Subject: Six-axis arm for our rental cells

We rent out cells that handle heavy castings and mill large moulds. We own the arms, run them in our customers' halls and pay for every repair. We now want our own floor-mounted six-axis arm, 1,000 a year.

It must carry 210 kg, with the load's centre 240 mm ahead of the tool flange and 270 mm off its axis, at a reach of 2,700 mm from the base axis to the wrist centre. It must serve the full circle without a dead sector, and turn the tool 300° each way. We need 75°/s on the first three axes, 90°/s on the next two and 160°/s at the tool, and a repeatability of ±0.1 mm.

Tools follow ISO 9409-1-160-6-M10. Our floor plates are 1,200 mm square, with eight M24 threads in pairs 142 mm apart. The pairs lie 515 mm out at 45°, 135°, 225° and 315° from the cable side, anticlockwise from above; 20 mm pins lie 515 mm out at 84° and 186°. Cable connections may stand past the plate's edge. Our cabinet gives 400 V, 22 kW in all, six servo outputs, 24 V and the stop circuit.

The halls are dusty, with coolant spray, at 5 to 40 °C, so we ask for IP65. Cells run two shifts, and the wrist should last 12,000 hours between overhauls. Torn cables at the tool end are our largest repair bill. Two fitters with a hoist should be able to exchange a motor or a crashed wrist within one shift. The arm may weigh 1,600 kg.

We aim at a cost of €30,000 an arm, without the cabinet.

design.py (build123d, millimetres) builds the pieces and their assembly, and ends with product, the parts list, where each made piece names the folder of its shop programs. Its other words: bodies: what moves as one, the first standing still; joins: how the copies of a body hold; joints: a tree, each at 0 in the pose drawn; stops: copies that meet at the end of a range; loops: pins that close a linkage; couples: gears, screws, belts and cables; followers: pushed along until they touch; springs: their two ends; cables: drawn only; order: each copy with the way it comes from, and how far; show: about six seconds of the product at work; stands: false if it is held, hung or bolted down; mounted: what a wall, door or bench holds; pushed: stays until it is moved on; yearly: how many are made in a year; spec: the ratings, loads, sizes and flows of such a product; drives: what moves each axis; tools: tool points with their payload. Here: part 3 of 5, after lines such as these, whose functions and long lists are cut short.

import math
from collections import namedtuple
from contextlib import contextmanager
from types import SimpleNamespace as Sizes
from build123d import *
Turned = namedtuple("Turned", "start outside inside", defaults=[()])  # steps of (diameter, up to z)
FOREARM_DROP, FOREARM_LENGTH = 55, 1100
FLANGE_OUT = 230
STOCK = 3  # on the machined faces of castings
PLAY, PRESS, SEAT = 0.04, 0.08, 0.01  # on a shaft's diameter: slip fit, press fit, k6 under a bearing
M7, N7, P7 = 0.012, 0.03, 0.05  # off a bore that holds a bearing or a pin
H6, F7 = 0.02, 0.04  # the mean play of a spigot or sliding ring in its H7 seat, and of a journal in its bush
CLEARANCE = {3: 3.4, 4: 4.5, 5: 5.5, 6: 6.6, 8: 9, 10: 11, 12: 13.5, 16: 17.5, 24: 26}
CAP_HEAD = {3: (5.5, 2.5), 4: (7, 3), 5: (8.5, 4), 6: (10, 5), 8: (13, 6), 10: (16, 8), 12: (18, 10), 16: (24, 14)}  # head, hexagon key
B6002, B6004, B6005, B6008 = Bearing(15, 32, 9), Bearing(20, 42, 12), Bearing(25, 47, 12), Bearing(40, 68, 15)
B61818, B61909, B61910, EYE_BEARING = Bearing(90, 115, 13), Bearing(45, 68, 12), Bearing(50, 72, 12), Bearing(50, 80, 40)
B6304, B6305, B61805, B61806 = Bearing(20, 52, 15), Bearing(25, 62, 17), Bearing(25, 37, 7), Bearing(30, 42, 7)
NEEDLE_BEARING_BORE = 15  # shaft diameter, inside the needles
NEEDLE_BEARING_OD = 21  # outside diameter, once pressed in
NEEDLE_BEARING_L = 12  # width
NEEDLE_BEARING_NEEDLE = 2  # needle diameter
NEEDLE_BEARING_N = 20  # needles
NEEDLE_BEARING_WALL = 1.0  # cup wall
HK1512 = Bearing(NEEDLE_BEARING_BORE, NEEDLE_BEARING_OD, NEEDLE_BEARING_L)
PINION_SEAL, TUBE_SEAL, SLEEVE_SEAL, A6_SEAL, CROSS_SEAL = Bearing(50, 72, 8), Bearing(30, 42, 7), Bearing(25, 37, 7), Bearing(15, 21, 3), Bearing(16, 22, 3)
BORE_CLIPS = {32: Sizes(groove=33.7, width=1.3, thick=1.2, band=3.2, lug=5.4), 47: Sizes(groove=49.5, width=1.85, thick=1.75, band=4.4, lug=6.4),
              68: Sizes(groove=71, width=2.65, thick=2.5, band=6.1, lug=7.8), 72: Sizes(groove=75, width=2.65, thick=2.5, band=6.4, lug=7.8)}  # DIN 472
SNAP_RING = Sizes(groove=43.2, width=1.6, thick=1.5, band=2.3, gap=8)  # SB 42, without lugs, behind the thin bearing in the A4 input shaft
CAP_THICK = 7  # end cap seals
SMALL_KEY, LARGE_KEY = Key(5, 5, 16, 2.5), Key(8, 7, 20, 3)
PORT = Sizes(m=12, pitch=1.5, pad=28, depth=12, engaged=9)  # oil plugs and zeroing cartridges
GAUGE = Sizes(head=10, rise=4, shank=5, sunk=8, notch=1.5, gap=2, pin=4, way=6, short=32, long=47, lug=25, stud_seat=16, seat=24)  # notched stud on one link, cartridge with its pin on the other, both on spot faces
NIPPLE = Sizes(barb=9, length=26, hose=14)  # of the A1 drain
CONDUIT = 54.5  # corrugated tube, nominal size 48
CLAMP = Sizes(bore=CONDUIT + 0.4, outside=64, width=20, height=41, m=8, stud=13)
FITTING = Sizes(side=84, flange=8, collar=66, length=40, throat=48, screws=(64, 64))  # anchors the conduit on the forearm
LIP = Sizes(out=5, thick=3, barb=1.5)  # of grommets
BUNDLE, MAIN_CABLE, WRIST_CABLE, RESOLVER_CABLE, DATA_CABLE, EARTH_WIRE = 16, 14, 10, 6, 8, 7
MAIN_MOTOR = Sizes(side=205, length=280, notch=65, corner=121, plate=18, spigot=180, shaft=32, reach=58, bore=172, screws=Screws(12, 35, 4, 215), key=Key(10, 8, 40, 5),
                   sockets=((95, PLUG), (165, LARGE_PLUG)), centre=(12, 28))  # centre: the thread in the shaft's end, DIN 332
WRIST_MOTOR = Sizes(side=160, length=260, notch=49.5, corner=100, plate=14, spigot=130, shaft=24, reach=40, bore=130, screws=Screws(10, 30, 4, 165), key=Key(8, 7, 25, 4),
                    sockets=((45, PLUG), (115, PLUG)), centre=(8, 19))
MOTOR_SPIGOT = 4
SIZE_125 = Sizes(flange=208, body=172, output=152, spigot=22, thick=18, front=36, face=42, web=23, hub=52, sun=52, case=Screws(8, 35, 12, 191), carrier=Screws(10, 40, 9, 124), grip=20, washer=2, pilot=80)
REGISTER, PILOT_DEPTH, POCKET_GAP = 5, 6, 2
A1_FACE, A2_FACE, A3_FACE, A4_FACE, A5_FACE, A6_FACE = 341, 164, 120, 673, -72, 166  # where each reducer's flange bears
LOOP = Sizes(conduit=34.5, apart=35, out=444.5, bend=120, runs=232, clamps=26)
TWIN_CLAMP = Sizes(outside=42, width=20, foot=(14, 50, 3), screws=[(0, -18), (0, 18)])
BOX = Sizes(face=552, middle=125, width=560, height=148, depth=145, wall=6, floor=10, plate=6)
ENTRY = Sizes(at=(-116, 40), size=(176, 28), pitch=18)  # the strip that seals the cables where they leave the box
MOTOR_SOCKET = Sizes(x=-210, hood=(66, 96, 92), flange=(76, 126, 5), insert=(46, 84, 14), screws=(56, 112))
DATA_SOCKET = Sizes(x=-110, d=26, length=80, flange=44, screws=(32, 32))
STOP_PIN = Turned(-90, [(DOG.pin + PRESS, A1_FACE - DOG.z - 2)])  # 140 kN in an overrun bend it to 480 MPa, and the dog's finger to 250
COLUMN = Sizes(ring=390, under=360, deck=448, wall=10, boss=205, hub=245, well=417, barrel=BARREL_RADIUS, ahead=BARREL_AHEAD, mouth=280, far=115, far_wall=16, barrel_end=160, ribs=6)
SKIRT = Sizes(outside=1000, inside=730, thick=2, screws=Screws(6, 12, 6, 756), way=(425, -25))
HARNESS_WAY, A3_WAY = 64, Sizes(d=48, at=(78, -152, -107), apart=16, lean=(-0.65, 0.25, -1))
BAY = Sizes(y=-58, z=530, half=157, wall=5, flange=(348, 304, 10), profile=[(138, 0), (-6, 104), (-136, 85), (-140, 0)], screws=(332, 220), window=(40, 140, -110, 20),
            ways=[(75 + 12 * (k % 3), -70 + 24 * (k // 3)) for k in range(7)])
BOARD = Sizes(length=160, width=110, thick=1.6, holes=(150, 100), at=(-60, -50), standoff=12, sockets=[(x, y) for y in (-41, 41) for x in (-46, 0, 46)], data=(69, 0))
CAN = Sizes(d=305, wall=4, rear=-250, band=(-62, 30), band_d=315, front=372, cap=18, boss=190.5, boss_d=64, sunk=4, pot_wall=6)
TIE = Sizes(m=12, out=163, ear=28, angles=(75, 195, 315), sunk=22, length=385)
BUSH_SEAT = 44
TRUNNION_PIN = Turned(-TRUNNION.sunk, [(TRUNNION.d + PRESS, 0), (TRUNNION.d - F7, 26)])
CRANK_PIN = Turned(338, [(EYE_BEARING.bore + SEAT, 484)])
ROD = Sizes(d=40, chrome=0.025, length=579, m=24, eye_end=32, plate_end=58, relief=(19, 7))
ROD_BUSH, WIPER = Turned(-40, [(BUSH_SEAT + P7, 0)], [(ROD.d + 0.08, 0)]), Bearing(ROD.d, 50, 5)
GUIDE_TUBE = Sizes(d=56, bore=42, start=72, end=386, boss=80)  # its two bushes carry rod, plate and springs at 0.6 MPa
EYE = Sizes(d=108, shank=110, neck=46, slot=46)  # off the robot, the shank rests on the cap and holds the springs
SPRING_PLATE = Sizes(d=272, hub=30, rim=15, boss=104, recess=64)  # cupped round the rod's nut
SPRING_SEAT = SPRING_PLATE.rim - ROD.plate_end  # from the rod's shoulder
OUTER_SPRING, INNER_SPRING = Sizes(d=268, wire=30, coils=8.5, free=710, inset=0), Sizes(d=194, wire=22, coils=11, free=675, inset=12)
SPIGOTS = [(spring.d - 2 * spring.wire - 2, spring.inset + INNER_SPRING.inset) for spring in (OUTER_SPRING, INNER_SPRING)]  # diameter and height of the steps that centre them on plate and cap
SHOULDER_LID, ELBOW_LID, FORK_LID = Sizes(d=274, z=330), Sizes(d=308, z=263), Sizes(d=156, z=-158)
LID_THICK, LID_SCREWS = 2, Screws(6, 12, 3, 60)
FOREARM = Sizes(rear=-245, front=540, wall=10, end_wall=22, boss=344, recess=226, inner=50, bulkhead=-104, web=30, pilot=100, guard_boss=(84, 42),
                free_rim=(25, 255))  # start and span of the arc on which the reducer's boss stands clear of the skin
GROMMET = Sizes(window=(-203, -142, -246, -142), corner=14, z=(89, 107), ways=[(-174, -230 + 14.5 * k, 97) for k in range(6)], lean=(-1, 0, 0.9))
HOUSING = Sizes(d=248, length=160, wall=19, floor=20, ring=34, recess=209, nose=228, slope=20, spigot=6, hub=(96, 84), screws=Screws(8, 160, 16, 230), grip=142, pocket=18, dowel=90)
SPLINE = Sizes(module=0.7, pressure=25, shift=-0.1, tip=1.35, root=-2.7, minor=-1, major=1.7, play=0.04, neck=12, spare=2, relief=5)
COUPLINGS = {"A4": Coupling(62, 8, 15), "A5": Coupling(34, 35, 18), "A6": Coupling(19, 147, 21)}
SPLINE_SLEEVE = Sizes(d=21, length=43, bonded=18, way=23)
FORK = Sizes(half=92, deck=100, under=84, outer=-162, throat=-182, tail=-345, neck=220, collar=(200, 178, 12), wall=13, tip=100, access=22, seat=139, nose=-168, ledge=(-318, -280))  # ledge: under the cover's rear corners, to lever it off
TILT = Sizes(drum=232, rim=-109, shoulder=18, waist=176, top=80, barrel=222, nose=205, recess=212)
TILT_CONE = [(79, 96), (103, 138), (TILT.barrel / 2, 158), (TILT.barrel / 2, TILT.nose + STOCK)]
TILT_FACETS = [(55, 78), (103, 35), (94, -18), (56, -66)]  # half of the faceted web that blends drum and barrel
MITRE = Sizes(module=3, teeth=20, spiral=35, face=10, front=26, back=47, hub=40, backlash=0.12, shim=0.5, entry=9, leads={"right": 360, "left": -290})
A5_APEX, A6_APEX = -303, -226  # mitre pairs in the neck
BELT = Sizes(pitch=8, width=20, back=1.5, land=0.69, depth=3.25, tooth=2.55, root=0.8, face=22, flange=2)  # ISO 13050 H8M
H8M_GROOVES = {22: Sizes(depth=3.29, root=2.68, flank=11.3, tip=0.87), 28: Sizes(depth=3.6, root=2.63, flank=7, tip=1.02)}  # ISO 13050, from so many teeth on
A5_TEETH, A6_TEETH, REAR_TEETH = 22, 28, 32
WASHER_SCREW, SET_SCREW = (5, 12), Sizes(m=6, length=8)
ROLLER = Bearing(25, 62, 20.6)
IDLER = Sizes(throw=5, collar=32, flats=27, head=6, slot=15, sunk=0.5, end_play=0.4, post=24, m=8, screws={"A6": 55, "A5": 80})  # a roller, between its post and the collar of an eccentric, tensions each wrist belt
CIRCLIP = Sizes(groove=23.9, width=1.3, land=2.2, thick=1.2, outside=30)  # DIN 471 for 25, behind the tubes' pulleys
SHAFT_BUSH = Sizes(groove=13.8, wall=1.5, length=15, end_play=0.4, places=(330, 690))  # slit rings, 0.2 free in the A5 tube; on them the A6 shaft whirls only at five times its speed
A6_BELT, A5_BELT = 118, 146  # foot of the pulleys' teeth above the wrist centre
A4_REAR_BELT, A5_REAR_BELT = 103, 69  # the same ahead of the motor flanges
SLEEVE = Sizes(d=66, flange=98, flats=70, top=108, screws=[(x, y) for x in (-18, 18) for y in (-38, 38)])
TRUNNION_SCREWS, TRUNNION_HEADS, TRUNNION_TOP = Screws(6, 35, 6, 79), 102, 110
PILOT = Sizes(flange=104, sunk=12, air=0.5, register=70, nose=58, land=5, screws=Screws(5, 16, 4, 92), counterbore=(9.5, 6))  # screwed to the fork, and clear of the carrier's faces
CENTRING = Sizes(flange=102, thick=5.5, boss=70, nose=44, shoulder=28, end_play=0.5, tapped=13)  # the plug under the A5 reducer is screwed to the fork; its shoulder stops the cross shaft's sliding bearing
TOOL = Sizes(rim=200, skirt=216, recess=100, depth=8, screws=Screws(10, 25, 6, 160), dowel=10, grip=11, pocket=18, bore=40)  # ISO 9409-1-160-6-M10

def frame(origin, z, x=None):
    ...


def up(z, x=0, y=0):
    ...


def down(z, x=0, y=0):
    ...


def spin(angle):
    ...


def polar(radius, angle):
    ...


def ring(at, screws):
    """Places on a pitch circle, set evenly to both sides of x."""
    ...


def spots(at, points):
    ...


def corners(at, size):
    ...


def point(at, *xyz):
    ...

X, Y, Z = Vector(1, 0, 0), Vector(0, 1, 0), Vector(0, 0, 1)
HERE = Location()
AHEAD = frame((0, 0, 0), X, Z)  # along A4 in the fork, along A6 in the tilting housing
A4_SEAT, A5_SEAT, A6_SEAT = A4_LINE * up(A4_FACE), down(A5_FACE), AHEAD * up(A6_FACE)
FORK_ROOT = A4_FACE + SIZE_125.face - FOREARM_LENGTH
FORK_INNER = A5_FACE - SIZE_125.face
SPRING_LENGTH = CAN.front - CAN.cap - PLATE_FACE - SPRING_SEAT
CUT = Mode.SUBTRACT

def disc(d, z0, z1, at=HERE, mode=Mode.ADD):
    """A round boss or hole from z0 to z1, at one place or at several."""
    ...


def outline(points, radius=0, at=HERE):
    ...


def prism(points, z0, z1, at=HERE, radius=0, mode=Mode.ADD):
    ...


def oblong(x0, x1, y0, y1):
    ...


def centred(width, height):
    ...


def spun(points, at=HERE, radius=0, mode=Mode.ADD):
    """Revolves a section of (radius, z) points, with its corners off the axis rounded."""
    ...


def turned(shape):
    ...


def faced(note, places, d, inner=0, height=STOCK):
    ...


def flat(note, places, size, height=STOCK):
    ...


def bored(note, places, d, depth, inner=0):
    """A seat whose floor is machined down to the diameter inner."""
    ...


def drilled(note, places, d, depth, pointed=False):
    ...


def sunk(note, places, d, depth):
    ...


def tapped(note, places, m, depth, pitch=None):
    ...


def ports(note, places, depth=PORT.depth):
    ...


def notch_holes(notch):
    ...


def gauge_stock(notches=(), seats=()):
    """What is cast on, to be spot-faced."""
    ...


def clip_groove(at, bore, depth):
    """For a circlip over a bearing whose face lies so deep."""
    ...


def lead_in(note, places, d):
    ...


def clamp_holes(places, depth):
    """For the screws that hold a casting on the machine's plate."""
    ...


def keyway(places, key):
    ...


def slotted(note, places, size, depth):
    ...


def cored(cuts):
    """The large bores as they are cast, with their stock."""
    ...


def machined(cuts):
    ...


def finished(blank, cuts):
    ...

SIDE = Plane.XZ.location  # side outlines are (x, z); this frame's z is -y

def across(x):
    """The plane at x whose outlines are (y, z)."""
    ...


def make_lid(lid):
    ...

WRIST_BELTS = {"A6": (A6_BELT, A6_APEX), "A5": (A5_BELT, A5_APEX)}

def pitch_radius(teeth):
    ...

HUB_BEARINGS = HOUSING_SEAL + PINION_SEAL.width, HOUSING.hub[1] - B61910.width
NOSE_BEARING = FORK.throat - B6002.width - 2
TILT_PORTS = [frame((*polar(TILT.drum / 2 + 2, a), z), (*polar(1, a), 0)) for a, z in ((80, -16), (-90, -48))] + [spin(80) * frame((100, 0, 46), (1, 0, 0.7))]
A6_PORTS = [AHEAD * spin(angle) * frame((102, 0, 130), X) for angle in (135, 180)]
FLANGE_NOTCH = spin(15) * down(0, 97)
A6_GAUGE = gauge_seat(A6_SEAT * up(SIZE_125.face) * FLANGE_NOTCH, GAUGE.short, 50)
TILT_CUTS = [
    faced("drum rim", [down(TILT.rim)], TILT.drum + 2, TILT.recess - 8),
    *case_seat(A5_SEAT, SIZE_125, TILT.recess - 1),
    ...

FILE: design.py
def tilt_casting():
    t, pocket = TILT, A6_FACE - SIZE_125.spigot - POCKET_GAP
    with BuildPart() as room:
        spun([(0, -36), (t.drum / 2 - 14, -36), (t.drum / 2 - 14, t.shoulder - 4), (t.waist / 2 - 12, t.top - 28), (0, t.top - 28)], radius=8)
        prism(oblong(FORK.deck - 20, 200, -200, 200), -100, 100, mode=CUT)
        disc(SLEEVE.d + 24, MITRE.back + 4, 120, AHEAD, CUT)
    with BuildPart() as tilt:
        spun([(0, 20), (74, 20), *TILT_CONE, (0, t.nose + STOCK)], AHEAD)
        spun([(0, t.rim - STOCK), (t.drum / 2, t.rim - STOCK), (t.drum / 2, t.shoulder), (t.waist / 2 + 4, t.shoulder + 34), (t.waist / 2 - 3, t.top + STOCK), (0, t.top + STOCK)], radius=2.5)
        prism([*TILT_FACETS, *[(-y, z) for y, z in TILT_FACETS[::-1]]], 0, TILT_CONE[2][1] + 2, across(0), 5)
        disc(PORT.pad, -16, 0, TILT_PORTS)
        disc(PORT.pad - 6, -18, 0, [*A6_PORTS, A6_GAUGE])
        add(room.part, mode=CUT)
        disc(t.recess, STOCK, 60, [A5_SEAT, A6_SEAT], CUT)
        spun([(0, FORK.deck + STOCK), (SLEEVE.flange / 2 + 3, FORK.deck + STOCK), (SIZE_125.body / 2 - 14, pocket - 10), (SIZE_125.body / 2 - 10, pocket + 1), (0, pocket + 1)], AHEAD, mode=CUT)
        disc(60, -60, -30, mode=CUT)
        gauge_stock(seats=[A6_GAUGE])
        cored(TILT_CUTS)
    return tilt.part


def make_tilting_housing():
    return finished(tilt_casting(), TILT_CUTS)


# ================================================================ counterbalance: z from the trunnions toward the eye
TIE_SPOTS = [polar(TIE.out, a) for a in TIE.angles]
TRUNNIONS = [frame((side * CAN.boss, 0, 0), X * side) for side in (-1, 1)]
TUBE_START, TUBE_END = CAN.band[1] - CAN.sunk, CAN.front - CAN.cap
POT_CLAMPING = clamp_holes(spots(down(CAN.rear), [polar(110, a) for a in TIE.angles]), CAN.pot_wall + 2)  # afterwards they are plugged
POT_DRAIN = down(CAN.rear + CAN.pot_wall - PORT.depth, 0, 130)  # at the tail's foot; the canister also breathes through it
POT_CUTS = [faced("rim", [up(CAN.band[1])], 2 * TIE.out + TIE.ear + 4, CAN.d - 40),
            bored("tube register", [up(CAN.band[1])], CAN.d + 0.5, CAN.sunk, CAN.d - 50),
            tapped("tie rods", spots(up(CAN.band[1]), TIE_SPOTS), TIE.m, TIE.sunk + 3),
            faced("thrust faces", TRUNNIONS, 76),
            bored("bush seats H7", TRUNNIONS, BUSH_SEAT, 30),
            ports("breather drain", [POT_DRAIN])]


def pot_casting():
    r, (band0, band1) = CAN.d / 2, CAN.band
    with BuildPart() as pot:
        spun([(0, CAN.rear), (r, CAN.rear), (r, band0), (CAN.band_d / 2, band0 + 5), (CAN.band_d / 2, band1 + 20), (0, band1 + 20)], radius=5)
        split(bisect_by=Plane.XY.offset(band1 + STOCK), keep=Keep.BOTTOM)
        disc(TIE.ear, band1 - 40, band1 + STOCK, spots(HERE, TIE_SPOTS))
        disc(CAN.boss_d, r + 2 - CAN.boss, STOCK, TRUNNIONS)
        disc(PORT.pad, -10, 0, POT_DRAIN)
        for place in TRUNNIONS:
            disc(50, -50, -20, place)
        spun([(0, CAN.rear + CAN.pot_wall + 1), (r - CAN.pot_wall, CAN.rear + CAN.pot_wall + 1), (r - CAN.pot_wall, band0), (r - 12, band0 + 24), (r - 12, band1 - 26), (r - CAN.pot_wall, band1 - 2), (r - CAN.pot_wall, 60), (0, 60)],
             radius=5, mode=CUT)
        cored(POT_CUTS)
    return pot.part


def make_canister_pot():
    return finished(pot_casting(), [POT_CLAMPING, *POT_CUTS])


def make_canister_tube():
    with BuildPart() as tube:
        spun(oblong(CAN.d / 2 - CAN.wall, CAN.d / 2, TUBE_START, TUBE_END))
    return tube.part


CAP_NOSE, CAP_BOSS = CAN.front + 22, TUBE_END - SPIGOTS[1][1]
CAP_CLAMPING = clamp_holes(spots(down(TUBE_END + 1), [polar(51, a) for a in TIE.angles]), CAN.cap + 12)
CAP_CUTS = [faced("rim", [down(TUBE_END - CAN.sunk)], 2 * TIE.out + TIE.ear + 4, CAN.d - 40),
            faced("boss and inner spigot", [down(CAP_BOSS)], SPIGOTS[1][0] + 12, GUIDE_TUBE.d - 12),
            faced("inner spring's seat", [down(TUBE_END - INNER_SPRING.inset)], SPIGOTS[0][0] + 10, SPIGOTS[1][0], INNER_SPRING.inset),
            faced("outer spring's spigot", [down(TUBE_END - CAN.sunk)], SPIGOTS[0][0] + 40, SPIGOTS[0][0], INNER_SPRING.inset - CAN.sunk),
            faced("tube register and outer spring's seat", [down(TUBE_END)], CAN.d + 0.5, SPIGOTS[0][0], CAN.sunk + STOCK),
            lead_in("tube register", [down(TUBE_END - CAN.sunk)], CAN.d + 0.5),
            bored("guide tube H7", [down(CAP_BOSS)], GUIDE_TUBE.d, GUIDE_TUBE.end - CAP_BOSS, 36),
            sunk("wiper seat", [down(GUIDE_TUBE.end)], WIPER.outside, WIPER.width),
            drilled("rod's way", [down(GUIDE_TUBE.end + WIPER.width)], BUSH_SEAT, CAP_NOSE - GUIDE_TUBE.end - WIPER.width + 0.5),
            drilled("tie rods", [down(TUBE_END - CAN.sunk, *spot) for spot in TIE_SPOTS], CLEARANCE[TIE.m], CAN.cap + CAN.sunk + 1)]
GUIDE_TUBE_SHAPE = Turned(GUIDE_TUBE.start, [(GUIDE_TUBE.d + PRESS, GUIDE_TUBE.end)],
                          [(BUSH_SEAT, GUIDE_TUBE.start - ROD_BUSH.start), (GUIDE_TUBE.bore, CAP_BOSS + ROD_BUSH.start), (BUSH_SEAT, GUIDE_TUBE.end)])  # the front bush lies clear of the press fit


def cap_casting():
    back, boss = TUBE_END - CAN.sunk - STOCK, GUIDE_TUBE.boss / 2
    with BuildPart() as cap:
        spun([(0, back), (CAN.band_d / 2 - 1, back), (CAN.band_d / 2 - 1, CAN.front - 6), (CAN.d / 2 - 3, CAN.front), (60, CAN.front), (boss, CAN.front + 8), (boss - 2, CAP_NOSE), (0, CAP_NOSE)])
        disc(TIE.ear, back, CAN.front, spots(HERE, TIE_SPOTS))
        disc(SPIGOTS[0][0] + 2 * STOCK, TUBE_END - INNER_SPRING.inset - STOCK, back)
        disc(SPIGOTS[1][0] + 2 * STOCK, CAP_BOSS - STOCK, back)
        spun([(boss - 1, CAP_BOSS - STOCK), (SPIGOTS[1][0] / 2 - 8, CAP_BOSS - STOCK), (SPIGOTS[1][0] / 2 - 9, TUBE_END + 1), (boss, TUBE_END + 1)], mode=CUT)
        cored(CAP_CUTS)
    return cap.part


def make_canister_cap():
    return finished(cap_casting(), [CAP_CLAMPING, *CAP_CUTS])


EYE_SIDES = [frame((side * EYE_BEARING.width / 2, 0, 0), X * side) for side in (1, -1)]
EYE_LOCK = frame((0, EYE.neck / 2, 18 - EYE.shank), Y)
EYE_CUTS = [faced("sides", EYE_SIDES[:1], EYE.d + 4, 60),
            bored("bearing seat P7", EYE_SIDES[:1], EYE_BEARING.outside - P7, EYE_BEARING.width + 0.5, EYE_BEARING.outside - P7),
            faced("rod shoulder", [down(-EYE.shank)], 70),
            tapped("rod thread", [down(-EYE.shank)], ROD.m, ROD.eye_end + 5),
            tapped("set screw", [EYE_LOCK], SET_SCREW.m, (EYE.neck - ROD.m) / 2 + 2)]


def eye_casting():
    half = EYE_BEARING.width / 2
    with BuildPart() as eye:
        with BuildSketch(Plane.YZ) as shape:
            Circle(EYE.d / 2)
            Rectangle(EYE.neck, EYE.shank + STOCK, align=(Align.CENTER, Align.MAX))
            fillet([v for v in shape.vertices() if -EYE.d / 2 < v.Y < -1], 12)
        extrude(amount=half, both=True)
        disc(EYE.d - 2, 0, STOCK, EYE_SIDES[0])
        cored(EYE_CUTS)
    return eye.part


def make_rod_eye():
    return finished(eye_casting(), EYE_CUTS)


ROD_SHAPE = Turned(-ROD.plate_end, [(ROD.m, -SPRING_PLATE.hub + 2), (ROD.relief[0], ROD.relief[1] + 2 - SPRING_PLATE.hub), (ROD.m, 0), (ROD.d - 2 * ROD.chrome, ROD.length),
                                    (ROD.relief[0], ROD.length + ROD.relief[1]), (ROD.m, ROD.length + ROD.eye_end)])
CRANK_PIN_CUTS = [tapped("puller thread", [up(CRANK_PIN.outside[0][1])], 16, 28)]
ROD_THREADS = [(-ROD.plate_end, ROD_SHAPE.outside[0][1]), (ROD.length + ROD.eye_end, ROD.length + ROD.relief[1])]
PLATE_SHAPE = Turned(-ROD.plate_end, [(SPRING_PLATE.d, SPRING_SEAT), *[(d, SPRING_SEAT + height) for d, height in SPIGOTS], (SPRING_PLATE.boss, 0)],
                     [(SPRING_PLATE.recess, -SPRING_PLATE.hub), (ROD.m + 0.2, 0)])


def make_spring(spring):
    # The room that the coils take as fitted, in opposite hands, with ground ends
    with BuildPart() as coil:
        spun(oblong(spring.d / 2 - spring.wire, spring.d / 2, 0, SPRING_LENGTH - 2 * spring.inset))
    return coil.part


# ================================================================ wrist drive
def make_turned(shape, cuts=()):
    with BuildPart() as piece:
        turned(shape)
        machined(cuts)
    return piece.part


def key_for(d):
    return {WRIST_MOTOR.shaft: WRIST_MOTOR.key, MAIN_MOTOR.shaft: MAIN_MOTOR.key, B6008.bore: LARGE_KEY}.get(d, SMALL_KEY)


def key_seat(d, z):
    return frame((d / 2, 0, z), X, Z)


def key_top(bore):
    """From the axis to the floor of a hub's keyway."""
    return bore / 2 + key_for(bore).height - key_for(bore).sunk + 0.3


def hub_keyway(bore, z0, z1):
    prism(oblong(0, key_top(bore), -key_for(bore).width / 2, key_for(bore).width / 2), z0, z1, mode=CUT)


# Shafts: z from the apex of the mitre gear, from the wrist centre or, for the two of A4, from the A3 axis; each with its keys as (diameter, z).
GEAR_TOE, GEAR_KEY = 22, 36
ARM_FACE = {"A4": -FOREARM.front, "A5": FOREARM_LENGTH + A5_APEX - FOREARM.front, "A6": FOREARM_LENGTH + A6_APEX - FOREARM.front}
REAR_OF = {axis: z + FOREARM.front - FOREARM.rear for axis, z in ARM_FACE.items()}  # the motor flanges
MOUTH = {axis: ARM_FACE[axis] - coupling.mouth for axis, coupling in COUPLINGS.items()}
SPLINE_END = {axis: MOUTH[axis] - (SPLINE_SLEEVE.bonded if axis == "A6" else coupling.engaged) for axis, coupling in COUPLINGS.items()}
SLEEVE_FRONT = MOUTH["A6"] - SPLINE_SLEEVE.length
A4_SOCKET, A5_SOCKET = A4_FACE - SIZE_125.spigot, -A5_FACE - SIZE_125.spigot
GEAR_SEAT = MITRE.back + MITRE.shim
LOWER_BEARING = GEAR_SEAT + B6004.width
OIL_SEAL = LOWER_BEARING + 2  # in the gear sleeves and the trunnion
CROSS_BEARING = FORK_INNER - 5  # the A5 cross shaft's second bearing, which slides in the centring plug
NEEDLE_AT, SOCKET_BEARING, MOUTH_BEARING = GEAR_TOE - HK1512.width, MOUTH["A5"] - 3 - B61806.width, ARM_FACE["A5"] - ARM_FACE["A4"] + SPLINE_END["A4"] + 1  # along the A5 tubes
CIRCLIP_AT = REAR_OF["A5"] - A5_REAR_BELT
A4_TUBE_END, A5_TUBE_END = REAR_OF["A4"] - A4_REAR_BELT - 14, CIRCLIP_AT + CIRCLIP.width + CIRCLIP.land


def spline_d(axis, over):
    return round(SPLINE.module * (COUPLINGS[axis].teeth + over), 1)


SHAFTS = {
    "Short gear shaft": (Turned(GEAR_TOE, [(20 + SEAT, LOWER_BEARING), (SLEEVE_SEAL.bore, SLEEVE.top - B6304.width), (20 + SEAT, A6_BELT + BELT.face - 0.5)]), [(20, GEAR_KEY), (20, A6_BELT + 8)]),
    "Long gear shaft": (Turned(GEAR_TOE, [(20 + SEAT, LOWER_BEARING), (SLEEVE_SEAL.bore, SLEEVE.top - B6304.width), (20 + SEAT, A5_BELT + BELT.face - 0.5)]), [(20, GEAR_KEY), (20, A5_BELT + 8)]),
    "A5 cross shaft": (Turned(CROSS_BEARING - 1, [(15 + SEAT, -A5_SOCKET), (16.5, A6_BELT + BELT.face - B6002.width), (15 + SEAT, A5_BELT + BELT.face - 0.5)]), [(15, -A5_SOCKET - 20), (15, A5_BELT + 5)]),
    "A6 cross shaft": (Turned(GEAR_TOE, [(25 + SEAT, LOWER_BEARING), (TUBE_SEAL.bore, TRUNNION_TOP - B6305.width), (25 + SEAT, A6_BELT + 11)], [(CROSS_SEAL.outside, GEAR_TOE + CROSS_SEAL.width), (17, A6_BELT + 11)]),
                       [(25, GEAR_KEY), (25, A6_BELT + 1)]),
    # In the forearm
    "A4 tube": (Turned(SPLINE_END["A4"], [(spline_d("A4", SPLINE.tip), MOUTH["A4"] + 1), (B61909.bore - H6, -FOREARM.bulkhead - B6008.width), (40 + SEAT, A4_TUBE_END)],
                       [(B61805.outside + H6, SPLINE_END["A4"] + B61805.width + 2), (31, A4_TUBE_END)]), [(40, A4_TUBE_END - 12)]),
    "A5 tube": (Turned(SPLINE_END["A5"], [(spline_d("A5", SPLINE.tip), MOUTH["A5"] + 1), (25 + SEAT, MOUTH_BEARING + B61805.width), (28, REAR_OF["A5"] - A4_REAR_BELT - B6005.width), (25 + SEAT, A5_TUBE_END)], [(17, A5_TUBE_END)]),
                [(25, CIRCLIP_AT - 13)]),
    "A6 shaft": (Turned(SPLINE_END["A6"], [(spline_d("A6", SPLINE.tip), MOUTH["A6"] + 1), (15 + SEAT, REAR_OF["A6"] - WRIST_MOTOR.reach - 2)]), [(15, REAR_OF["A6"] - WRIST_MOTOR.reach - 14)]),
    # In the wrist. The A6 input shaft spans 130 from the nose bearing to a needle bearing in the A5 input tube: at A6's peak its gear gives 0.03.
    "A4 input shaft": (Turned(-A4_SOCKET - 34, [(40 + SEAT, -A4_SOCKET), (45, ARM_FACE["A4"] - HOUSING.hub[1]), (B61910.bore + SEAT, ARM_FACE["A4"] - HUB_BEARINGS[1]),
                                                (56, ARM_FACE["A4"] - HUB_BEARINGS[0] - B61910.width), (B61910.bore + SEAT, MOUTH["A4"])],
                              [(31, ARM_FACE["A4"] - ARM_FACE["A5"] + SOCKET_BEARING - TUBE_SEAL.width), (B61806.outside - M7, SPLINE_END["A4"] - SPLINE.relief), (spline_d("A4", SPLINE.minor), MOUTH["A4"])]), [(40, -A4_SOCKET - 18)]),
    "A5 input tube": (Turned(NEEDLE_AT, [(25 + SEAT, LOWER_BEARING), (B61806.bore - H6, MOUTH["A5"])],
                             [(HK1512.outside - M7, GEAR_TOE + A6_SEAL.width), (17, SPLINE_END["A5"]), (spline_d("A5", SPLINE.minor), MOUTH["A5"])]), [(25, GEAR_KEY)]),
    "A6 input shaft": (Turned(A6_APEX - NOSE_BEARING - B6002.width, [(15 + SEAT, A6_APEX - NOSE_BEARING), (19, GEAR_TOE), (20 + SEAT, GEAR_SEAT), (25, A6_APEX - A5_APEX + NEEDLE_AT - 3),
                                                                     (HK1512.bore, SLEEVE_FRONT - 1), (spline_d("A6", SPLINE.tip), SLEEVE_FRONT + COUPLINGS["A6"].engaged)]), [(20, GEAR_KEY)])}
# Splines and their sockets: the axis, the shaft's end, and the far end of the teeth. Beyond it lies a neck for the hob, or a relief for the chips.
SPLINED = {**{name: (name[:2], SPLINE_END[name[:2]], MOUTH[name[:2]]) for name in ("A4 tube", "A5 tube", "A6 shaft")}, "A6 input shaft": ("A6", SLEEVE_FRONT + COUPLINGS["A6"].engaged, SLEEVE_FRONT)}
SOCKETS = {name: (name[:2], MOUTH[name[:2]], SPLINE_END[name[:2]] - SPLINE.spare) for name in ("A4 input shaft", "A5 input tube")}
NECKS = {name: (spline_d(axis, SPLINE.root) - 0.2, *sorted((far, far + math.copysign(SPLINE.neck, far - end)))) for name, (axis, end, far) in SPLINED.items()}
RELIEFS = {name: (spline_d(axis, SPLINE.major) + 0.4, far - SPLINE.relief, far) for name, (axis, _, far) in SOCKETS.items()}
SNAP_RING_AT = ARM_FACE["A4"] - ARM_FACE["A5"] + SOCKET_BEARING + B61806.width
SNAP_GROOVE = SNAP_RING.groove, SNAP_RING_AT, SNAP_RING_AT + SNAP_RING.width
SLEEVE_WAY = sunk("way for the spline sleeve", [up(MOUTH["A5"])], SPLINE_SLEEVE.way, MOUTH["A5"] - LOWER_BEARING - 4.5)
GROOVES = {"A5 tube": [(CIRCLIP.groove, CIRCLIP_AT, CIRCLIP_AT + CIRCLIP.width)],
           "A6 shaft": [(SHAFT_BUSH.groove, z, z + SHAFT_BUSH.length + SHAFT_BUSH.end_play) for z in SHAFT_BUSH.places],
           "A5 cross shaft": [(CROSS_SEAL.bore, GEAR_TOE - 5, GEAR_TOE + CROSS_SEAL.width + 5)]}
END_SCREWED = ("Short gear shaft", "Long gear shaft", "A5 cross shaft")


def involute(angle):
    return math.tan(angle) - angle


def spline_flanks(axis, inner, outer, play=0):
    """Three points of each flank between those two diameters, all round; a tooth lies on x."""
    pitch, pressure, teeth = spline_d(axis, 0), math.radians(SPLINE.pressure), COUPLINGS[axis].teeth
    thick = SPLINE.module * (math.pi / 2 + 2 * SPLINE.shift * math.tan(pressure)) - play
    half = lambda d: math.degrees(thick / pitch + involute(pressure) - involute(math.acos(min(1, pitch * math.cos(pressure) / d))))
    rising = [spline_d(axis, over) for over in (inner, (inner + outer) / 2, outer)]
    return [[polar(d / 2, 360 * k / teeth + side * half(d)) for d in rising[::-side]] for k in range(teeth) for side in (-1, 1)]


def spline_section(flanks, z):
    with BuildSketch(Plane.XY.offset(z)) as section:
        with BuildLine():
            for flank, following in zip(flanks, flanks[1:] + flanks[:1]):
                ThreePointArc(*flank)
                Line(flank[-1], following[0])
        make_face()
    return section.sketch


def spline_socket(axis, z0, z1):
    extrude(spline_section(spline_flanks(axis, SPLINE.minor - 0.2, SPLINE.major), z0), z1 - z0, dir=Z, mode=CUT)


def shaft_cuts(name):
    shape, keys = SHAFTS[name]
    ends = [tapped("end screw", [up(shape.outside[-1][1])], *WASHER_SCREW)] * (name in END_SCREWED) + [tapped("nose screw", [down(shape.start)], *LID_SCREWS[:2])] * (name == "A6 input shaft")
    return [keyway([key_seat(d, z)], key_for(d)) for d, z in keys] + ends


def make_shaft(name):
    with BuildPart() as shaft:
        turned(SHAFTS[name][0])
        for d, z0, z1 in GROOVES.get(name, []) + ([NECKS[name]] if name in SPLINED else []):
            spun(oblong(d / 2, d, z0, z1), mode=CUT)
        machined(shaft_cuts(name) + [SLEEVE_WAY] * (name == "A5 input tube"))
        if name == "A4 input shaft":
            disc(*SNAP_GROOVE, mode=CUT)
        if name in SPLINED:
            axis, *ends = SPLINED[name]
            with BuildPart(mode=CUT):
                disc(spline_d(axis, 4), *ends)
                extrude(spline_section(spline_flanks(axis, SPLINE.root, SPLINE.tip + 0.2, SPLINE.play), min(ends)), max(ends) - min(ends), dir=Z, mode=CUT)
        if name in SOCKETS:
            axis, mouth, far = SOCKETS[name]
            disc(*RELIEFS[name], mode=CUT)
            spline_socket(axis, far, mouth)
    return shaft.part


SPLINE_SLEEVE_SHAPE = Turned(SLEEVE_FRONT, [(SPLINE_SLEEVE.d, MOUTH["A6"])], [(spline_d("A6", SPLINE.minor), MOUTH["A6"])])


def make_spline_sleeve():
    with BuildPart() as sleeve:
        turned(SPLINE_SLEEVE_SHAPE)
        spline_socket("A6", SLEEVE_FRONT, MOUTH["A6"])
    return sleeve.part


# Pulleys: z = 0 at the foot of the teeth. Teeth, bore, hub diameter, hub length, bearing in the top.
PULLEYS = {"A6 neck pulley": (A6_TEETH, 20, 31, A6_BELT - SLEEVE.top, None),
           "A5 neck pulley": (A5_TEETH, 20, 31, A5_BELT - SLEEVE.top, None),
           "A6 cross pulley": (A6_TEETH, 25, 36, A6_BELT - TRUNNION_TOP, B6002),
           "A5 cross pulley": (A5_TEETH, 15, 26, A5_BELT - A6_BELT - BELT.face, None),
           "A4 tube pulley": (REAR_TEETH, 40, 56, FOREARM.bulkhead - FOREARM.rear - A4_REAR_BELT - BELT.face, B6005),
           "A5 tube pulley": (REAR_TEETH, 25, 36, A4_REAR_BELT - A5_REAR_BELT - BELT.face, None),
           "A4 motor pulley": (REAR_TEETH, WRIST_MOTOR.shaft, B6008.bore + SEAT, A4_REAR_BELT - 6, None),
           "A5 motor pulley": (REAR_TEETH, WRIST_MOTOR.shaft, B6008.bore + SEAT, A5_REAR_BELT - 6, None)}


def half_groove(teeth):
    """One side of the groove on x: the root's arc, then, after a straight flank, the tip's; each as (start, end, centre)."""
    size, rim = H8M_GROOVES[max(n for n in H8M_GROOVES if n <= teeth)], pitch_radius(teeth) - BELT.land
    along, aside, root = Vector(*polar(1, size.flank)), Vector(*polar(1, size.flank + 90)), Vector(rim - size.depth + size.root, 0)
    foot = root + aside * (size.root + size.tip)
    tip = foot + along * (math.sqrt((rim - size.tip) ** 2 - foot.dot(aside) ** 2) - foot.dot(along))
    return (root - X * size.root, root + aside * size.root, root), (tip - aside * size.tip, tip.normalized() * rim, tip)


def pulley_blank(name):
    teeth, bore, hub, length, bearing = PULLEYS[name]
    tips, tight = 2 * (pitch_radius(teeth) - BELT.land), bore - 0.02
    inside = [(tight, BELT.face)]
    if bearing:
        floor = BELT.face - bearing.width
        inside = [(tight, floor - 1), (bearing.outside - 4, floor), (bearing.outside - M7, BELT.face)]
    nose = 1.5 + BORE_CLIPS[B6008.outside].thick * (bore == B6008.bore)  # on the A4 tube it reaches through the bearing's circlip
    return Turned(-length, [(bore + 5, nose - length), (hub, -BELT.flange), (round(tips) + 7, 0), (tips, BELT.face)], inside)


def make_pulley(name):
    teeth, bore, _, length, _ = PULLEYS[name]
    root, tip = half_groove(teeth)
    with BuildSketch() as groove:
        with BuildLine():
            for (start, end, centre), side in ((root, 1), (tip, -1)):
                RadiusArc(start, end, side * (start - centre).length)
            Line(root[1], tip[0])
            Polyline(tip[1], tip[1] * 1.1, (1.1 * tip[1].X, 0))
            mirror(about=Plane.XZ)
        make_face()
    with BuildPart() as pulley:
        turned(pulley_blank(name))
        with BuildSketch():
            with PolarLocations(0, teeth):
                add(groove.sketch)
        extrude(amount=BELT.face, mode=CUT)
        hub_keyway(bore, -length, BELT.face)
    return pulley.part


def bearing_bores(lower, seal, upper, top):
    """From the gear room up: a bearing, the oil seal, and the heavier bearing that takes the belt's pull."""
    return [(lower.outside - M7, LOWER_BEARING), (seal.outside, OIL_SEAL + seal.width), (seal.outside - 4, top - upper.width - 2), (upper.outside - 7, top - upper.width), (upper.outside - M7, top)]

SLEEVE_SHAPE = Turned(GEAR_SEAT, [(SLEEVE.d - PLAY, FORK.deck), (SLEEVE.flange, SLEEVE.top)], bearing_bores(B6004, SLEEVE_SEAL, B6304, SLEEVE.top))
SLEEVE_CUTS = [flat("flats", [up(FORK.deck - 1, side * (SLEEVE.flats / 2 + 11)) for side in (-1, 1)], (22, SLEEVE.flange), SLEEVE.top - FORK.deck + 1),
               drilled("screws", spots(up(SLEEVE.top), SLEEVE.screws), CLEARANCE[6], SLEEVE.top - FORK.deck + 1)]
# Belts that stay taut at peak torque pull with 940 N (A6) and 690 N (A5): 2750 N on the trunnion's 6305, for an L10 of 610 million turns, or 14,000 h at a quarter of A6's speed.
TRUNNION_SHAPE = Turned(GEAR_SEAT, [(SLEEVE.d - PLAY, TILT.top), (B61818.bore + SEAT, FORK.deck), (B61818.bore + 6, TRUNNION_TOP)], bearing_bores(B6005, TUBE_SEAL, B6305, TRUNNION_TOP))
TRUNNION_CUTS = [drilled("screws", ring(up(TRUNNION_TOP), TRUNNION_SCREWS), CLEARANCE[6], TRUNNION_TOP - TILT.top + 1),
                 sunk("screw heads", ring(up(TRUNNION_TOP), TRUNNION_SCREWS), 11, TRUNNION_TOP - TRUNNION_HEADS)]
NECK_ROOT = A5_APEX - FORK_ROOT
NECK_PILOT = Turned(GEAR_SEAT - PILOT.land, [(PILOT.nose, NECK_ROOT - PILOT.sunk - 10), (PILOT.register - H6, NECK_ROOT - PILOT.sunk), (PILOT.flange, NECK_ROOT - PILOT.air), (SIZE_125.pilot - PLAY, NECK_ROOT + PILOT_DEPTH - 1)],
                    [(B6005.outside - M7, LOWER_BEARING), (B6005.outside - 5, NECK_ROOT + PILOT_DEPTH - 1)])
PILOT_HOLES = ring(up(NECK_ROOT - PILOT.air), PILOT.screws)
PILOT_CUTS = [drilled("screws", PILOT_HOLES, CLEARANCE[PILOT.screws.m], PILOT.sunk), sunk("screw heads", PILOT_HOLES, *PILOT.counterbore)]
PILOT_GROOVE = clip_groove(down(NECK_PILOT.start), B6005.outside, PILOT.land)
PLUG_TOP = FORK_INNER - FORK_LID.z
CENTRING_PLUG = Turned(-1 - PILOT_DEPTH, [(CENTRING.nose, 1 - PILOT_DEPTH), (SIZE_125.pilot - PLAY, 1), (SIZE_125.pilot + PRESS, SIZE_125.grip), (CENTRING.flange, SIZE_125.grip + CENTRING.thick), (CENTRING.boss, PLUG_TOP)],
                       [(CENTRING.shoulder, FORK_INNER - CROSS_BEARING - B6002.width - CENTRING.end_play), (B6002.outside + H6, PLUG_TOP)])
PLUG_HOLES = ring(up(SIZE_125.grip + CENTRING.thick), PILOT.screws)
CENTRING_PLUG_CUTS = [tapped("lid screws", ring(up(PLUG_TOP), LID_SCREWS), LID_SCREWS.m, 12), drilled("flange screws", PLUG_HOLES, CLEARANCE[PILOT.screws.m], CENTRING.thick + 1)]
TOOL_FACE = FLANGE_OUT - A6_FACE - SIZE_125.face
TOOL_CAP = TOOL_FACE - TOOL.depth - CAP_THICK - 0.5
TOOL_FLANGE = Turned(1 - PILOT_DEPTH, [(SIZE_125.pilot - PLAY, 0), (TOOL.skirt, TOOL_FACE - 8), (TOOL.rim - PLAY, TOOL_FACE)], [(TOOL.bore - 4, TOOL_CAP), (TOOL.bore, TOOL_FACE - TOOL.depth), (TOOL.recess, TOOL_FACE)])
TOOL_FLANGE_CUTS = [drilled("carrier screws", ring(up(TOOL_FACE), SIZE_125.carrier), CLEARANCE[10], TOOL_FACE + 1),
                    sunk("screw heads", ring(up(TOOL_FACE), SIZE_125.carrier), TOOL.pocket, TOOL_FACE - TOOL.grip),
                    lead_in("screw heads", ring(up(TOOL_FACE), SIZE_125.carrier), TOOL.pocket),
                    tapped("tool screws", ring(up(TOOL_FACE), TOOL.screws), TOOL.screws.m, TOOL.screws.length),
                    lead_in("tool screws", ring(up(TOOL_FACE), TOOL.screws), TOOL.screws.m),
                    bored("dowel H7", [up(TOOL_FACE, TOOL.screws.pcd / 2)], TOOL.dowel, 12),
                    notch_holes(FLANGE_NOTCH)[1]]
ECCENTRIC = Turned(-IDLER.end_play, [(ROLLER.bore + SEAT, ROLLER.width), (IDLER.collar, ROLLER.width + IDLER.head)])
IDLER_SCREW = up(ROLLER.width - IDLER.sunk, 0, IDLER.throw)
ECCENTRIC_CUTS = [flat("spanner flats", [up(ROLLER.width - IDLER.sunk, side * (IDLER.flats / 2 + 11)) for side in (-1, 1)], (22, IDLER.collar + 12), IDLER.head + IDLER.sunk),
                  slotted("screw head's seat", [up(ROLLER.width + IDLER.head, 0, IDLER.throw + IDLER.slot / 2) * spin(90)], (2 * IDLER.slot, IDLER.slot), IDLER.head + IDLER.sunk),
                  drilled("screw", [IDLER_SCREW], CLEARANCE[IDLER.m], ROLLER.width + 1)]


def idler_post(axis):
    height = WRIST_BELTS[axis][0] + 1 - IDLER.end_play - FORK.deck
    return Turned(0, [(IDLER.post, height)])


def post_cuts(axis):
    return [drilled("screw", [down(0)], CLEARANCE[IDLER.m], idler_post(axis).outside[0][1] + 1)]


def make_belt_washer(teeth):
    with BuildPart() as washer:
        disc(round(2 * pitch_radius(teeth)) + 6, 0, LID_THICK)
        disc(CLEARANCE[WASHER_SCREW[0]], 0, LID_THICK, mode=CUT)
    return washer.part


def make_resolver_board():
    with BuildPart() as board:
        prism(centred(BOARD.length, BOARD.width), 0, BOARD.thick)
        disc(3.2, 0, BOARD.thick, corners(HERE, BOARD.holes), CUT)
    return board.part


# ================================================================ members of the families above
def make_stop_pin():
    return make_turned(STOP_PIN)


def make_shoulder_lid():
    return make_lid(SHOULDER_LID)


def make_elbow_lid():
    return make_lid(ELBOW_LID)


def make_a4_tube():
    return make_shaft("A4 tube")


def make_a5_tube():
    return make_shaft("A5 tube")


def make_neck_pilot():
    return make_turned(NECK_PILOT, [PILOT_GROOVE, *PILOT_CUTS])


def make_a6_shaft():
    return make_shaft("A6 shaft")


def make_a4_input_shaft():
    return make_shaft("A4 input shaft")


def make_a5_input_tube():
    return make_shaft("A5 input tube")


def make_a6_input_shaft():
    return make_shaft("A6 input shaft")


def make_pulley_washer():
    return make_belt_washer(A5_TEETH)


def make_large_pulley_washer():
    return make_belt_washer(A6_TEETH)


def make_gear_sleeve():
    return make_turned(SLEEVE_SHAPE, SLEEVE_CUTS)


def make_long_gear_shaft():
    return make_shaft("Long gear shaft")


def make_tool_flange():
    return make_turned(TOOL_FLANGE, TOOL_FLANGE_CUTS)


def make_centring_plug():
    return make_turned(CENTRING_PLUG, CENTRING_PLUG_CUTS)


def make_fork_lid():
    return make_lid(FORK_LID)


def make_a5_cross_shaft():
    return make_shaft("A5 cross shaft")


def make_wrist_trunnion():
    return make_turned(TRUNNION_SHAPE, TRUNNION_CUTS)


def make_a6_cross_shaft():
    return make_shaft("A6 cross shaft")


def make_short_gear_shaft():
    return make_shaft("Short gear shaft")


def make_a6_cross_pulley():
    return make_pulley("A6 cross pulley")


def make_a6_neck_pulley():
    return make_pulley("A6 neck pulley")


def make_a5_neck_pulley():
    return make_pulley("A5 neck pulley")


def make_a5_cross_pulley():
    return make_pulley("A5 cross pulley")


def make_idler_eccentric():
    return make_turned(ECCENTRIC, ECCENTRIC_CUTS)


def make_a5_idler_post():
    return make_turned(idler_post("A5"), post_cuts("A5"))


def make_a6_idler_post():
    return make_turned(idler_post("A6"), post_cuts("A6"))


def make_a4_tube_pulley():
    return make_pulley("A4 tube pulley")


def make_a5_tube_pulley():
    return make_pulley("A5 tube pulley")


def make_a4_motor_pulley():
    return make_pulley("A4 motor pulley")


def make_a5_motor_pulley():
    return make_pulley("A5 motor pulley")


def make_trunnion_pin():
    return make_turned(TRUNNION_PIN)


def make_guide_tube():
    return make_turned(GUIDE_TUBE_SHAPE)


def make_piston_rod():
    return make_turned(ROD_SHAPE)


def make_outer_spring():
    return make_spring(OUTER_SPRING)


def make_inner_spring():
    return make_spring(INNER_SPRING)


def make_spring_plate():
    return make_turned(PLATE_SHAPE)


def make_crank_pin():
    return make_turned(CRANK_PIN, CRANK_PIN_CUTS)


# ================================================================ bought parts
def make_rings(*rings):
    """Plain rings of (bore, outside, z from, z to)."""
    with BuildPart() as piece:
        for bore, outside, z0, z1 in rings:
            spun(oblong(bore / 2, outside / 2, z0, z1))
    return piece.part


def hexagon(flats):
    return [polar(flats / math.sqrt(3), 60 * k) for k in range(6)]


def make_screw(m, length):
    head, socket = CAP_HEAD[m]
    with BuildPart() as screw:
        spun([(0, -length), (m / 2 - 0.6, -length), (m / 2, 0.6 - length), (m / 2, 0), (head / 2, 0), (head / 2, 0.9 * m), (0.44 * head, m), (0, m)])
        prism(hexagon(socket), 0.45 * m, m, mode=CUT)
    return screw.part


def make_set_screw():
    with BuildPart() as screw:
        spun([(0, -SET_SCREW.length), (SET_SCREW.m / 2 - 1, -SET_SCREW.length), (SET_SCREW.m / 2, 1 - SET_SCREW.length), (SET_SCREW.m / 2, 0), (0, 0)])
        prism(hexagon(SET_SCREW.m / 2), -3, 0, mode=CUT)
    return screw.part


def make_nut(m, flats, height):
    with BuildPart() as nut:
        prism(hexagon(flats), 0, height)
        disc(m, 0, height, mode=CUT)
    return nut.part


def make_circlip(size):
    lugs = spots(HERE, [(size.groove / 2 + 2.25, y) for y in (-3.4, 3.4)])
    with BuildPart() as clip:
        disc(size.outside, 0, size.thick)
        disc(5, 0, size.thick, lugs)
        disc(2, 0, size.thick, lugs, CUT)
        disc(size.groove, 0, size.thick, mode=CUT)
        prism(oblong(0, size.outside, -1, 1), 0, size.thick, mode=CUT)
    return clip.part


def make_bore_circlip(size):
    lugs = spots(HERE, [polar(size.groove / 2 - size.lug / 2 - 1, angle) for angle in (-24, 24)])
    with BuildPart() as clip:
        spun(oblong(size.groove / 2 - size.band, size.groove / 2, 0, size.thick))
        prism([(0, 0), polar(size.groove, -22), polar(size.groove, 22)], 0, size.thick, mode=CUT)
        disc(size.lug, 0, size.thick, lugs)
        disc(2.5, 0, size.thick, lugs, CUT)
    return clip.part


def make_snap_ring():
    s = SNAP_RING
    with BuildPart() as clip:
        spun(oblong(s.groove / 2 - s.band, s.groove / 2, 0, s.thick))
        prism(oblong(0, s.groove, -s.gap / 2, s.gap / 2), 0, s.thick, mode=CUT)
    return clip.part


def make_shim(bore):
    return make_rings((bore + 0.1, bore + 6, 0, MITRE.shim))


def make_cap(d):
    return make_rings((0, d, 0, CAP_THICK))


def make_key(key):
    with BuildPart() as piece:
        with BuildSketch(Plane.XY.offset(-key.sunk)):
            SlotOverall(key.length, key.width)
        extrude(amount=key.height)
    return piece.part


def make_race(bearing, outer):
    """The rolling elements are drawn as a ridge on the inner ring, which runs in the outer ring's track."""
    land, track = [bearing.bore + share * (bearing.outside - bearing.bore) + 0.06 * outer for share in (0.32, 0.6)]
    z0, z1 = [bearing.width / 2 + side * (bearing.width / 5 + 0.03 * outer) for side in (-1, 1)]
    with BuildPart() as race:
        turned(Turned(0, [(bearing.outside if outer else land, bearing.width)], [(land if outer else bearing.bore, bearing.width)]))
        spun(oblong(land / 2 - 0.5, track / 2, z0, z1), mode=CUT if outer else Mode.ADD)
    return race.part


def make_needle_bearing_cup():
    with BuildPart() as cup:
        Cylinder(NEEDLE_BEARING_OD / 2, NEEDLE_BEARING_L)
        fillet(cup.edges().filter_by(GeomType.CIRCLE), 0.8 * NEEDLE_BEARING_WALL)  # drawn and rolled over
        Cylinder(NEEDLE_BEARING_OD / 2 - NEEDLE_BEARING_WALL, NEEDLE_BEARING_L - 2 * NEEDLE_BEARING_WALL, mode=Mode.SUBTRACT)
        Cylinder(NEEDLE_BEARING_BORE / 2 + 0.2 * NEEDLE_BEARING_NEEDLE, NEEDLE_BEARING_L, mode=Mode.SUBTRACT)  # the lips keep the cage in
    return Pos(0, 0, NEEDLE_BEARING_L / 2) * cup.part


def make_needle_bearing_needles():
    middle, room = (NEEDLE_BEARING_BORE + NEEDLE_BEARING_NEEDLE) / 2, NEEDLE_BEARING_L - 2 * NEEDLE_BEARING_WALL
    with BuildPart() as needles:
        Cylinder(middle + 0.25 * NEEDLE_BEARING_NEEDLE, room - 0.2)  # the cage
        Cylinder(middle - 0.2 * NEEDLE_BEARING_NEEDLE, room, mode=Mode.SUBTRACT)
        with PolarLocations(middle, NEEDLE_BEARING_N):
            Cylinder(NEEDLE_BEARING_NEEDLE / 2 - 0.01, room - 0.4 * NEEDLE_BEARING_NEEDLE - 0.6)
    return Pos(0, 0, NEEDLE_BEARING_L / 2) * needles.part


def make_shaft_bush():
    b = SHAFT_BUSH
    with BuildPart() as bush:
        spun(oblong(b.groove / 2, b.groove / 2 + b.wall, 0, b.length))
        prism(oblong(0, b.groove, -0.75, 0.75), 0, b.length, mode=CUT)
    return bush.part


def make_seal(seal):
    r, out = seal.bore / 2, seal.outside / 2
    with BuildPart() as piece:
        spun([(r + 2, 0), (out, 0), (out, seal.width), (out - 2, seal.width), (out - 2, 2), (r + 3.5, 2), (r + 2.5, seal.width - 1), (r, seal.width - 2), (r, seal.width - 3)])
    return piece.part


def make_rod_wiper():
    r, out, width = WIPER.bore / 2, WIPER.outside / 2, WIPER.width
    with BuildPart() as wiper:
        spun([(r + 1, 0), (out, 0), (out, width), (r + 1.8, width), (r + 0.6, width + 3), (r, width + 3), (r, width + 1)])
    return wiper.part


def make_o_ring(size):
    with BuildPart() as piece:
        Torus(size.body / 2 - 1.1, 1.5)
    return piece.part


def make_buffer(buffer):
    with BuildPart() as piece:
        spun(oblong(0, buffer.d / 2, 0, buffer.height), radius=2)
        disc(buffer.m, -buffer.stud, 0)
    return piece.part


def make_oil_plug():
    with BuildPart() as plug:
        disc(PORT.m, -PORT.engaged, 1)  # a taper thread, which seals without a seat
        prism(hexagon(6), -4, 1, mode=CUT)
    return plug.part


def make_zeroing_cartridge(reach):
    """Its pin is drawn sprung back; the mastering probe pushes it down on the notch."""
    with BuildPart() as cartridge:
        prism(hexagon(17), 0, 6)
        disc(PORT.m, -PORT.engaged, 0)
        spun(oblong(0, 9, 6, 16), radius=1.5)
        spun([(0, -reach), (GAUGE.pin / 2, GAUGE.pin - reach), (GAUGE.pin / 2, 0), (0, 0)])
    return cartridge.part


def make_gauge_notch():
    g = GAUGE
    with BuildPart() as stud:
        turned(Turned(-g.sunk, [(g.shank + SEAT, 0), (g.head, g.rise)]))
        prism([(0, g.rise - g.notch), (g.notch, g.rise), (-g.notch, g.rise)], -g.head, g.head, across(0), mode=CUT)
    return stud.part


def make_hose_nipple():
    with BuildPart() as nipple:
        prism(hexagon(17), 0, 6)
        disc(PORT.m, -PORT.engaged, 0)
        disc(NIPPLE.barb, 0, NIPPLE.length)
        disc(NIPPLE.barb - 2.5, -PORT.engaged, NIPPLE.length, mode=CUT)
    return nipple.part


def make_harness_clamp():
    with BuildPart() as clamp:
        prism(centred(26, CLAMP.width), 0, 14, radius=3)
        disc(CLAMP.outside, -CLAMP.width / 2, CLAMP.width / 2, up(CLAMP.height) * SIDE)
        disc(CLAMP.bore, -CLAMP.width, CLAMP.width, up(CLAMP.height) * SIDE, CUT)
        disc(CLAMP.m, -CLAMP.stud, 0)
    return clamp.part


def make_twin_clamp():
    c = TWIN_CLAMP
    with BuildPart() as clamp:
        with BuildSketch(Plane(up(c.outside / 2) * SIDE)):
            SlotCenterToCenter(LOOP.apart, c.outside)
            with GridLocations(LOOP.apart, 0, 2, 1):
                Circle(LOOP.conduit / 2, mode=CUT)
            Rectangle(LOOP.apart, c.foot[0], mode=CUT)
        extrude(amount=c.width / 2, both=True)
        prism(centred(*c.foot[:2]), 0, c.foot[2], radius=4)
        disc(CLEARANCE[LID_SCREWS.m], 0, c.foot[2], spots(HERE, c.screws), CUT)
    return clamp.part


def make_conduit_fitting():
    """Its collar locks into the conduit's corrugations; its flange clamps the grommet's."""
    f = FITTING
    with BuildPart() as fitting:
        prism(centred(f.side, f.side), 0, f.flange, radius=10)
        disc(f.collar, 0, f.length)
        disc(CONDUIT, f.flange, f.length, mode=CUT)
        disc(f.throat, 0, f.flange, mode=CUT)
        disc(HARNESS_WAY + 2 * LIP.out + 2, 0, LIP.thick - 0.5, mode=CUT)
        disc(CLEARANCE[6], 0, f.flange, corners(HERE, f.screws), CUT)
    return fitting.part


def make_breather_drain():
    with BuildPart() as drain:
        prism(hexagon(17), 0, 10)
        disc(PORT.m, -PORT.engaged, 0)
        disc(6, -PORT.engaged, 7, mode=CUT)
        disc(3, -10, 10, up(5) * SIDE, CUT)
    return drain.part


def lanes(*sizes):
    return [(Pos(*polar(BUNDLE, 45 * k)), d) for k, d in enumerate(sizes)]


# The cables through A1, in their order along the entry strip: diameter, place in the loop (outward, and toward the bend's centre), lane in the skirt's grommet.
LOOPED = {"A1": (MAIN_CABLE, (-24.5, 0), 3), "A2": (MAIN_CABLE, (-10.5, 0), 5), "earth": (EARTH_WIRE, (-17.5, -9), None), "data": (DATA_CABLE, (-17.5, 9), 1),
          "A3": (MAIN_CABLE, (10, 0), 0), "A4": (WRIST_CABLE, (21.5, 8.5), 2), "A5": (WRIST_CABLE, (21.5, -8.5), 4), "A6": (WRIST_CABLE, (27, 0), 6)}
ENTRY_WAYS = [(Pos((k - len(LOOPED) / 2) * ENTRY.pitch, 0), d) for k, d in enumerate([*[row[0] for row in LOOPED.values()], EARTH_WIRE])]
# Grommets: a diameter, or a window with its corner; both ends; where its flange bears, and its barb; each cable's way, which grips the cable.
GROMMETS = {"Skirt grommet": (HARNESS_WAY, (-8, 8), (-SKIRT.thick / 2, SKIRT.thick / 2), [(HERE if k is None else Pos(*polar(BUNDLE, 45 * k)), d) for d, _, k in LOOPED.values()]),
            "Entry strip": ((centred(*ENTRY.size), 10), (0, BOX.floor), (0, BOX.floor), ENTRY_WAYS),
            "Bay grommet": ((oblong(*BAY.window), 15), (-COLUMN.wall, 2), (), [(Pos(*spot), d) for spot, d in zip(BAY.ways, [*6 * [RESOLVER_CABLE], DATA_CABLE])]),
            "Forearm grommet": (HARNESS_WAY, (0, 24), (0,), lanes(MAIN_CABLE, RESOLVER_CABLE, *3 * [WRIST_CABLE, RESOLVER_CABLE])),
            "Elbow grommet": (A3_WAY.d, (-9, 9), (), [(frame((0, side * A3_WAY.apart / 2, 0), A3_WAY.lean), d) for side, d in ((-1, RESOLVER_CABLE), (1, MAIN_CABLE))]),
            "Cable grommet": ((oblong(*GROMMET.window), GROMMET.corner), GROMMET.z, (), [(frame(spot, GROMMET.lean), d) for spot, d in zip(GROMMET.ways, 3 * (RESOLVER_CABLE, WRIST_CABLE))])}


def make_grommet(size, ends, lips, ways):
    def section(z, grown=0):
        with BuildSketch(Plane.XY.offset(z)) as sketch:
            add(outline(*size)) if isinstance(size, tuple) else Circle(size / 2)
            if grown:
                offset(amount=grown)
        return sketch.sketch

    with BuildPart() as grommet:
        extrude(section(ends[0]), ends[1] - ends[0], dir=Z)
        for z in lips[:1]:
            extrude(section(z, LIP.out), LIP.thick, dir=-Z)
        for z in lips[1:]:
            loft([section(z, LIP.barb), section(z + LIP.thick + 1)], ruled=True)
        for place, d in ways:
            disc(d, -30, 30, place, CUT)
    return grommet.part


def make_board_standoff():
    with BuildPart() as standoff:
        prism(hexagon(5.5), 0, BOARD.standoff)
        disc(3, -6, 0)
        disc(3, BOARD.standoff - 7, BOARD.standoff, mode=CUT)
    return standoff.part


def make_motor_connector():
    s = MOTOR_SOCKET
    with BuildPart() as connector:
        prism(centred(*s.flange[:2]), 0, s.flange[2], radius=5)
        prism(centred(*s.insert[:2]), -s.insert[2], 0, radius=3)
        prism(centred(s.hood[0] - 10, s.hood[1] - 6), 0, 34, radius=5)
        prism(centred(*s.hood[:2]), 30, s.hood[2], radius=8)
        prism(centred(s.hood[0] + 16, 36), 24, 58, radius=4)
        disc(40, 0, s.hood[2] + 10)
        disc(CLEARANCE[5], 0, s.flange[2], corners(HERE, s.screws), CUT)
    return connector.part


def make_data_connector():
    s = DATA_SOCKET
    with BuildPart() as connector:
        prism(centred(s.flange, s.flange), 0, MOTOR_SOCKET.flange[2], radius=4)
        disc(s.d, -MOTOR_SOCKET.insert[2], s.length)
        disc(s.d - 5, s.length - 12, s.length, mode=CUT)
        disc(CLEARANCE[5], 0, s.length, corners(HERE, s.screws), CUT)
    return connector.part


def motor_sockets(motor):
    return [(frame((0, motor.side / 2, back - motor.length), Y, Z), plug) for back, plug in motor.sockets]


def motor_stations(motor):
    """Where stator, brake, rear bearing and resolver begin and end along a motor."""
    return [(round(-a * motor.length), round(-b * motor.length)) for a, b in ((0.6, 0.13), (0.75, 0.63), (0.84, 0.78), (0.95, 0.86))]


def make_motor_case(motor):
    half, n, (_, _, shield, _) = motor.side / 2, motor.notch, motor_stations(motor)
    eighth = [(half, n - 17), (half - 6, n - 15), (half - 6, n - 3), (half - 9, n), (n + 3, n)]
    quarter = eighth + [(y, x) for x, y in eighth[::-1]]
    with BuildPart() as case:
        prism(centred(motor.side, motor.side), -motor.plate, 0)
        disc(2 * motor.corner, -motor.plate, 0, mode=Mode.INTERSECT)
        prism([tuple(point(spin(90 * k), *p))[:2] for k in range(4) for p in quarter], -motor.length, -motor.plate)
        disc(motor.spigot - H6, 0, MOTOR_SPIGOT)
        for socket, plug in motor_sockets(motor):
            disc(plug.thread, 0, plug.socket, socket)
        disc(motor.bore, shield[1], -motor.plate, mode=CUT)
        disc(motor.bore, 6 - motor.length, shield[0], mode=CUT)
        disc(2 * motor.shaft + 8, shield[0], 0, mode=CUT)
        disc(motor.shaft + 4, 0, MOTOR_SPIGOT, mode=CUT)
        disc(CLEARANCE[motor.screws.m], -motor.plate, 0, ring(HERE, motor.screws), CUT)
    return case.part


def make_stator(motor):
    z0, z1 = motor_stations(motor)[0]
    return make_rings((0.6 * motor.bore + 2, motor.bore, z0 + 18, z1 - 18), (0.66 * motor.bore, 0.92 * motor.bore, z0, z1))


def make_rotor(motor):
    stator, brake, _, resolver = motor_stations(motor)
    with BuildPart() as rotor:
        disc(motor.shaft + 3, resolver[0], 6)
        disc(motor.shaft, 6, motor.reach)
        disc(0.6 * motor.bore, stator[0] + 18, stator[1] - 18)
        disc(0.7 * motor.bore, brake[1] - 7.7, brake[1])
        add(key_seat(motor.shaft, motor.reach - 4 - motor.key.length / 2) * make_key(motor.key))
        disc(motor.centre[0], motor.reach - motor.centre[1], motor.reach, mode=CUT)
    return rotor.part


def make_motor_bearings(motor):
    return make_rings(*[(motor.shaft + 3.06, 2 * motor.shaft + 8, *z) for z in ((-motor.plate, 0), motor_stations(motor)[2])])


def make_brake(motor):
    _, brake, shield, _ = motor_stations(motor)
    return make_rings((motor.shaft + 12, 0.72 * motor.bore, shield[1], brake[1] - 8))


def make_resolver(motor):
    _, _, shield, resolver = motor_stations(motor)
    return make_rings((motor.shaft + 4, 2 * motor.shaft + 20, resolver[0], shield[0]))


def make_motor_plug(size):
    with BuildPart() as plug:
        spun(oblong(0, size.d / 2, 0, size.height), radius=2)
        disc(size.tail, 0, size.reach, frame((0, 0, size.outlet), X))
        disc(size.thread, 0, size.socket + 1, mode=CUT)
    return plug.part


def reducer_layout(size):
    """Bore of the case, the carrier's journal, the bearings' width, and both ends of the gear room."""
    bore, width = round(0.94 * size.body), round(0.13 * (size.spigot + size.face))
    return bore, size.output - 10, width, width - size.spigot, size.face - size.web


def crank_spots(size, turn=0, out=0.3):
    return spots(HERE, [polar(out * reducer_layout(size)[1], turn + 120 * k) for k in range(3)])


def make_reducer_case(size):
    with BuildPart() as case:
        turned(Turned(-size.spigot, [(size.body - PLAY, -11), (size.body - 4.8, -7), (size.body - PLAY, 0), (size.flange, size.thick), (size.body, size.front)], [(reducer_layout(size)[0], size.front)]))
        disc(CLEARANCE[size.case.m], 0, size.thick, ring(HERE, size.case), CUT)
    return case.part


def make_main_bearings(size):
    bore, journal, width, _, _ = reducer_layout(size)
    return make_rings(*[(journal + 0.08, bore, z, z + width) for z in (-size.spigot, size.front - width)])


def carrier_thread(size):
    return size.carrier.length - size.grip - size.washer + 3
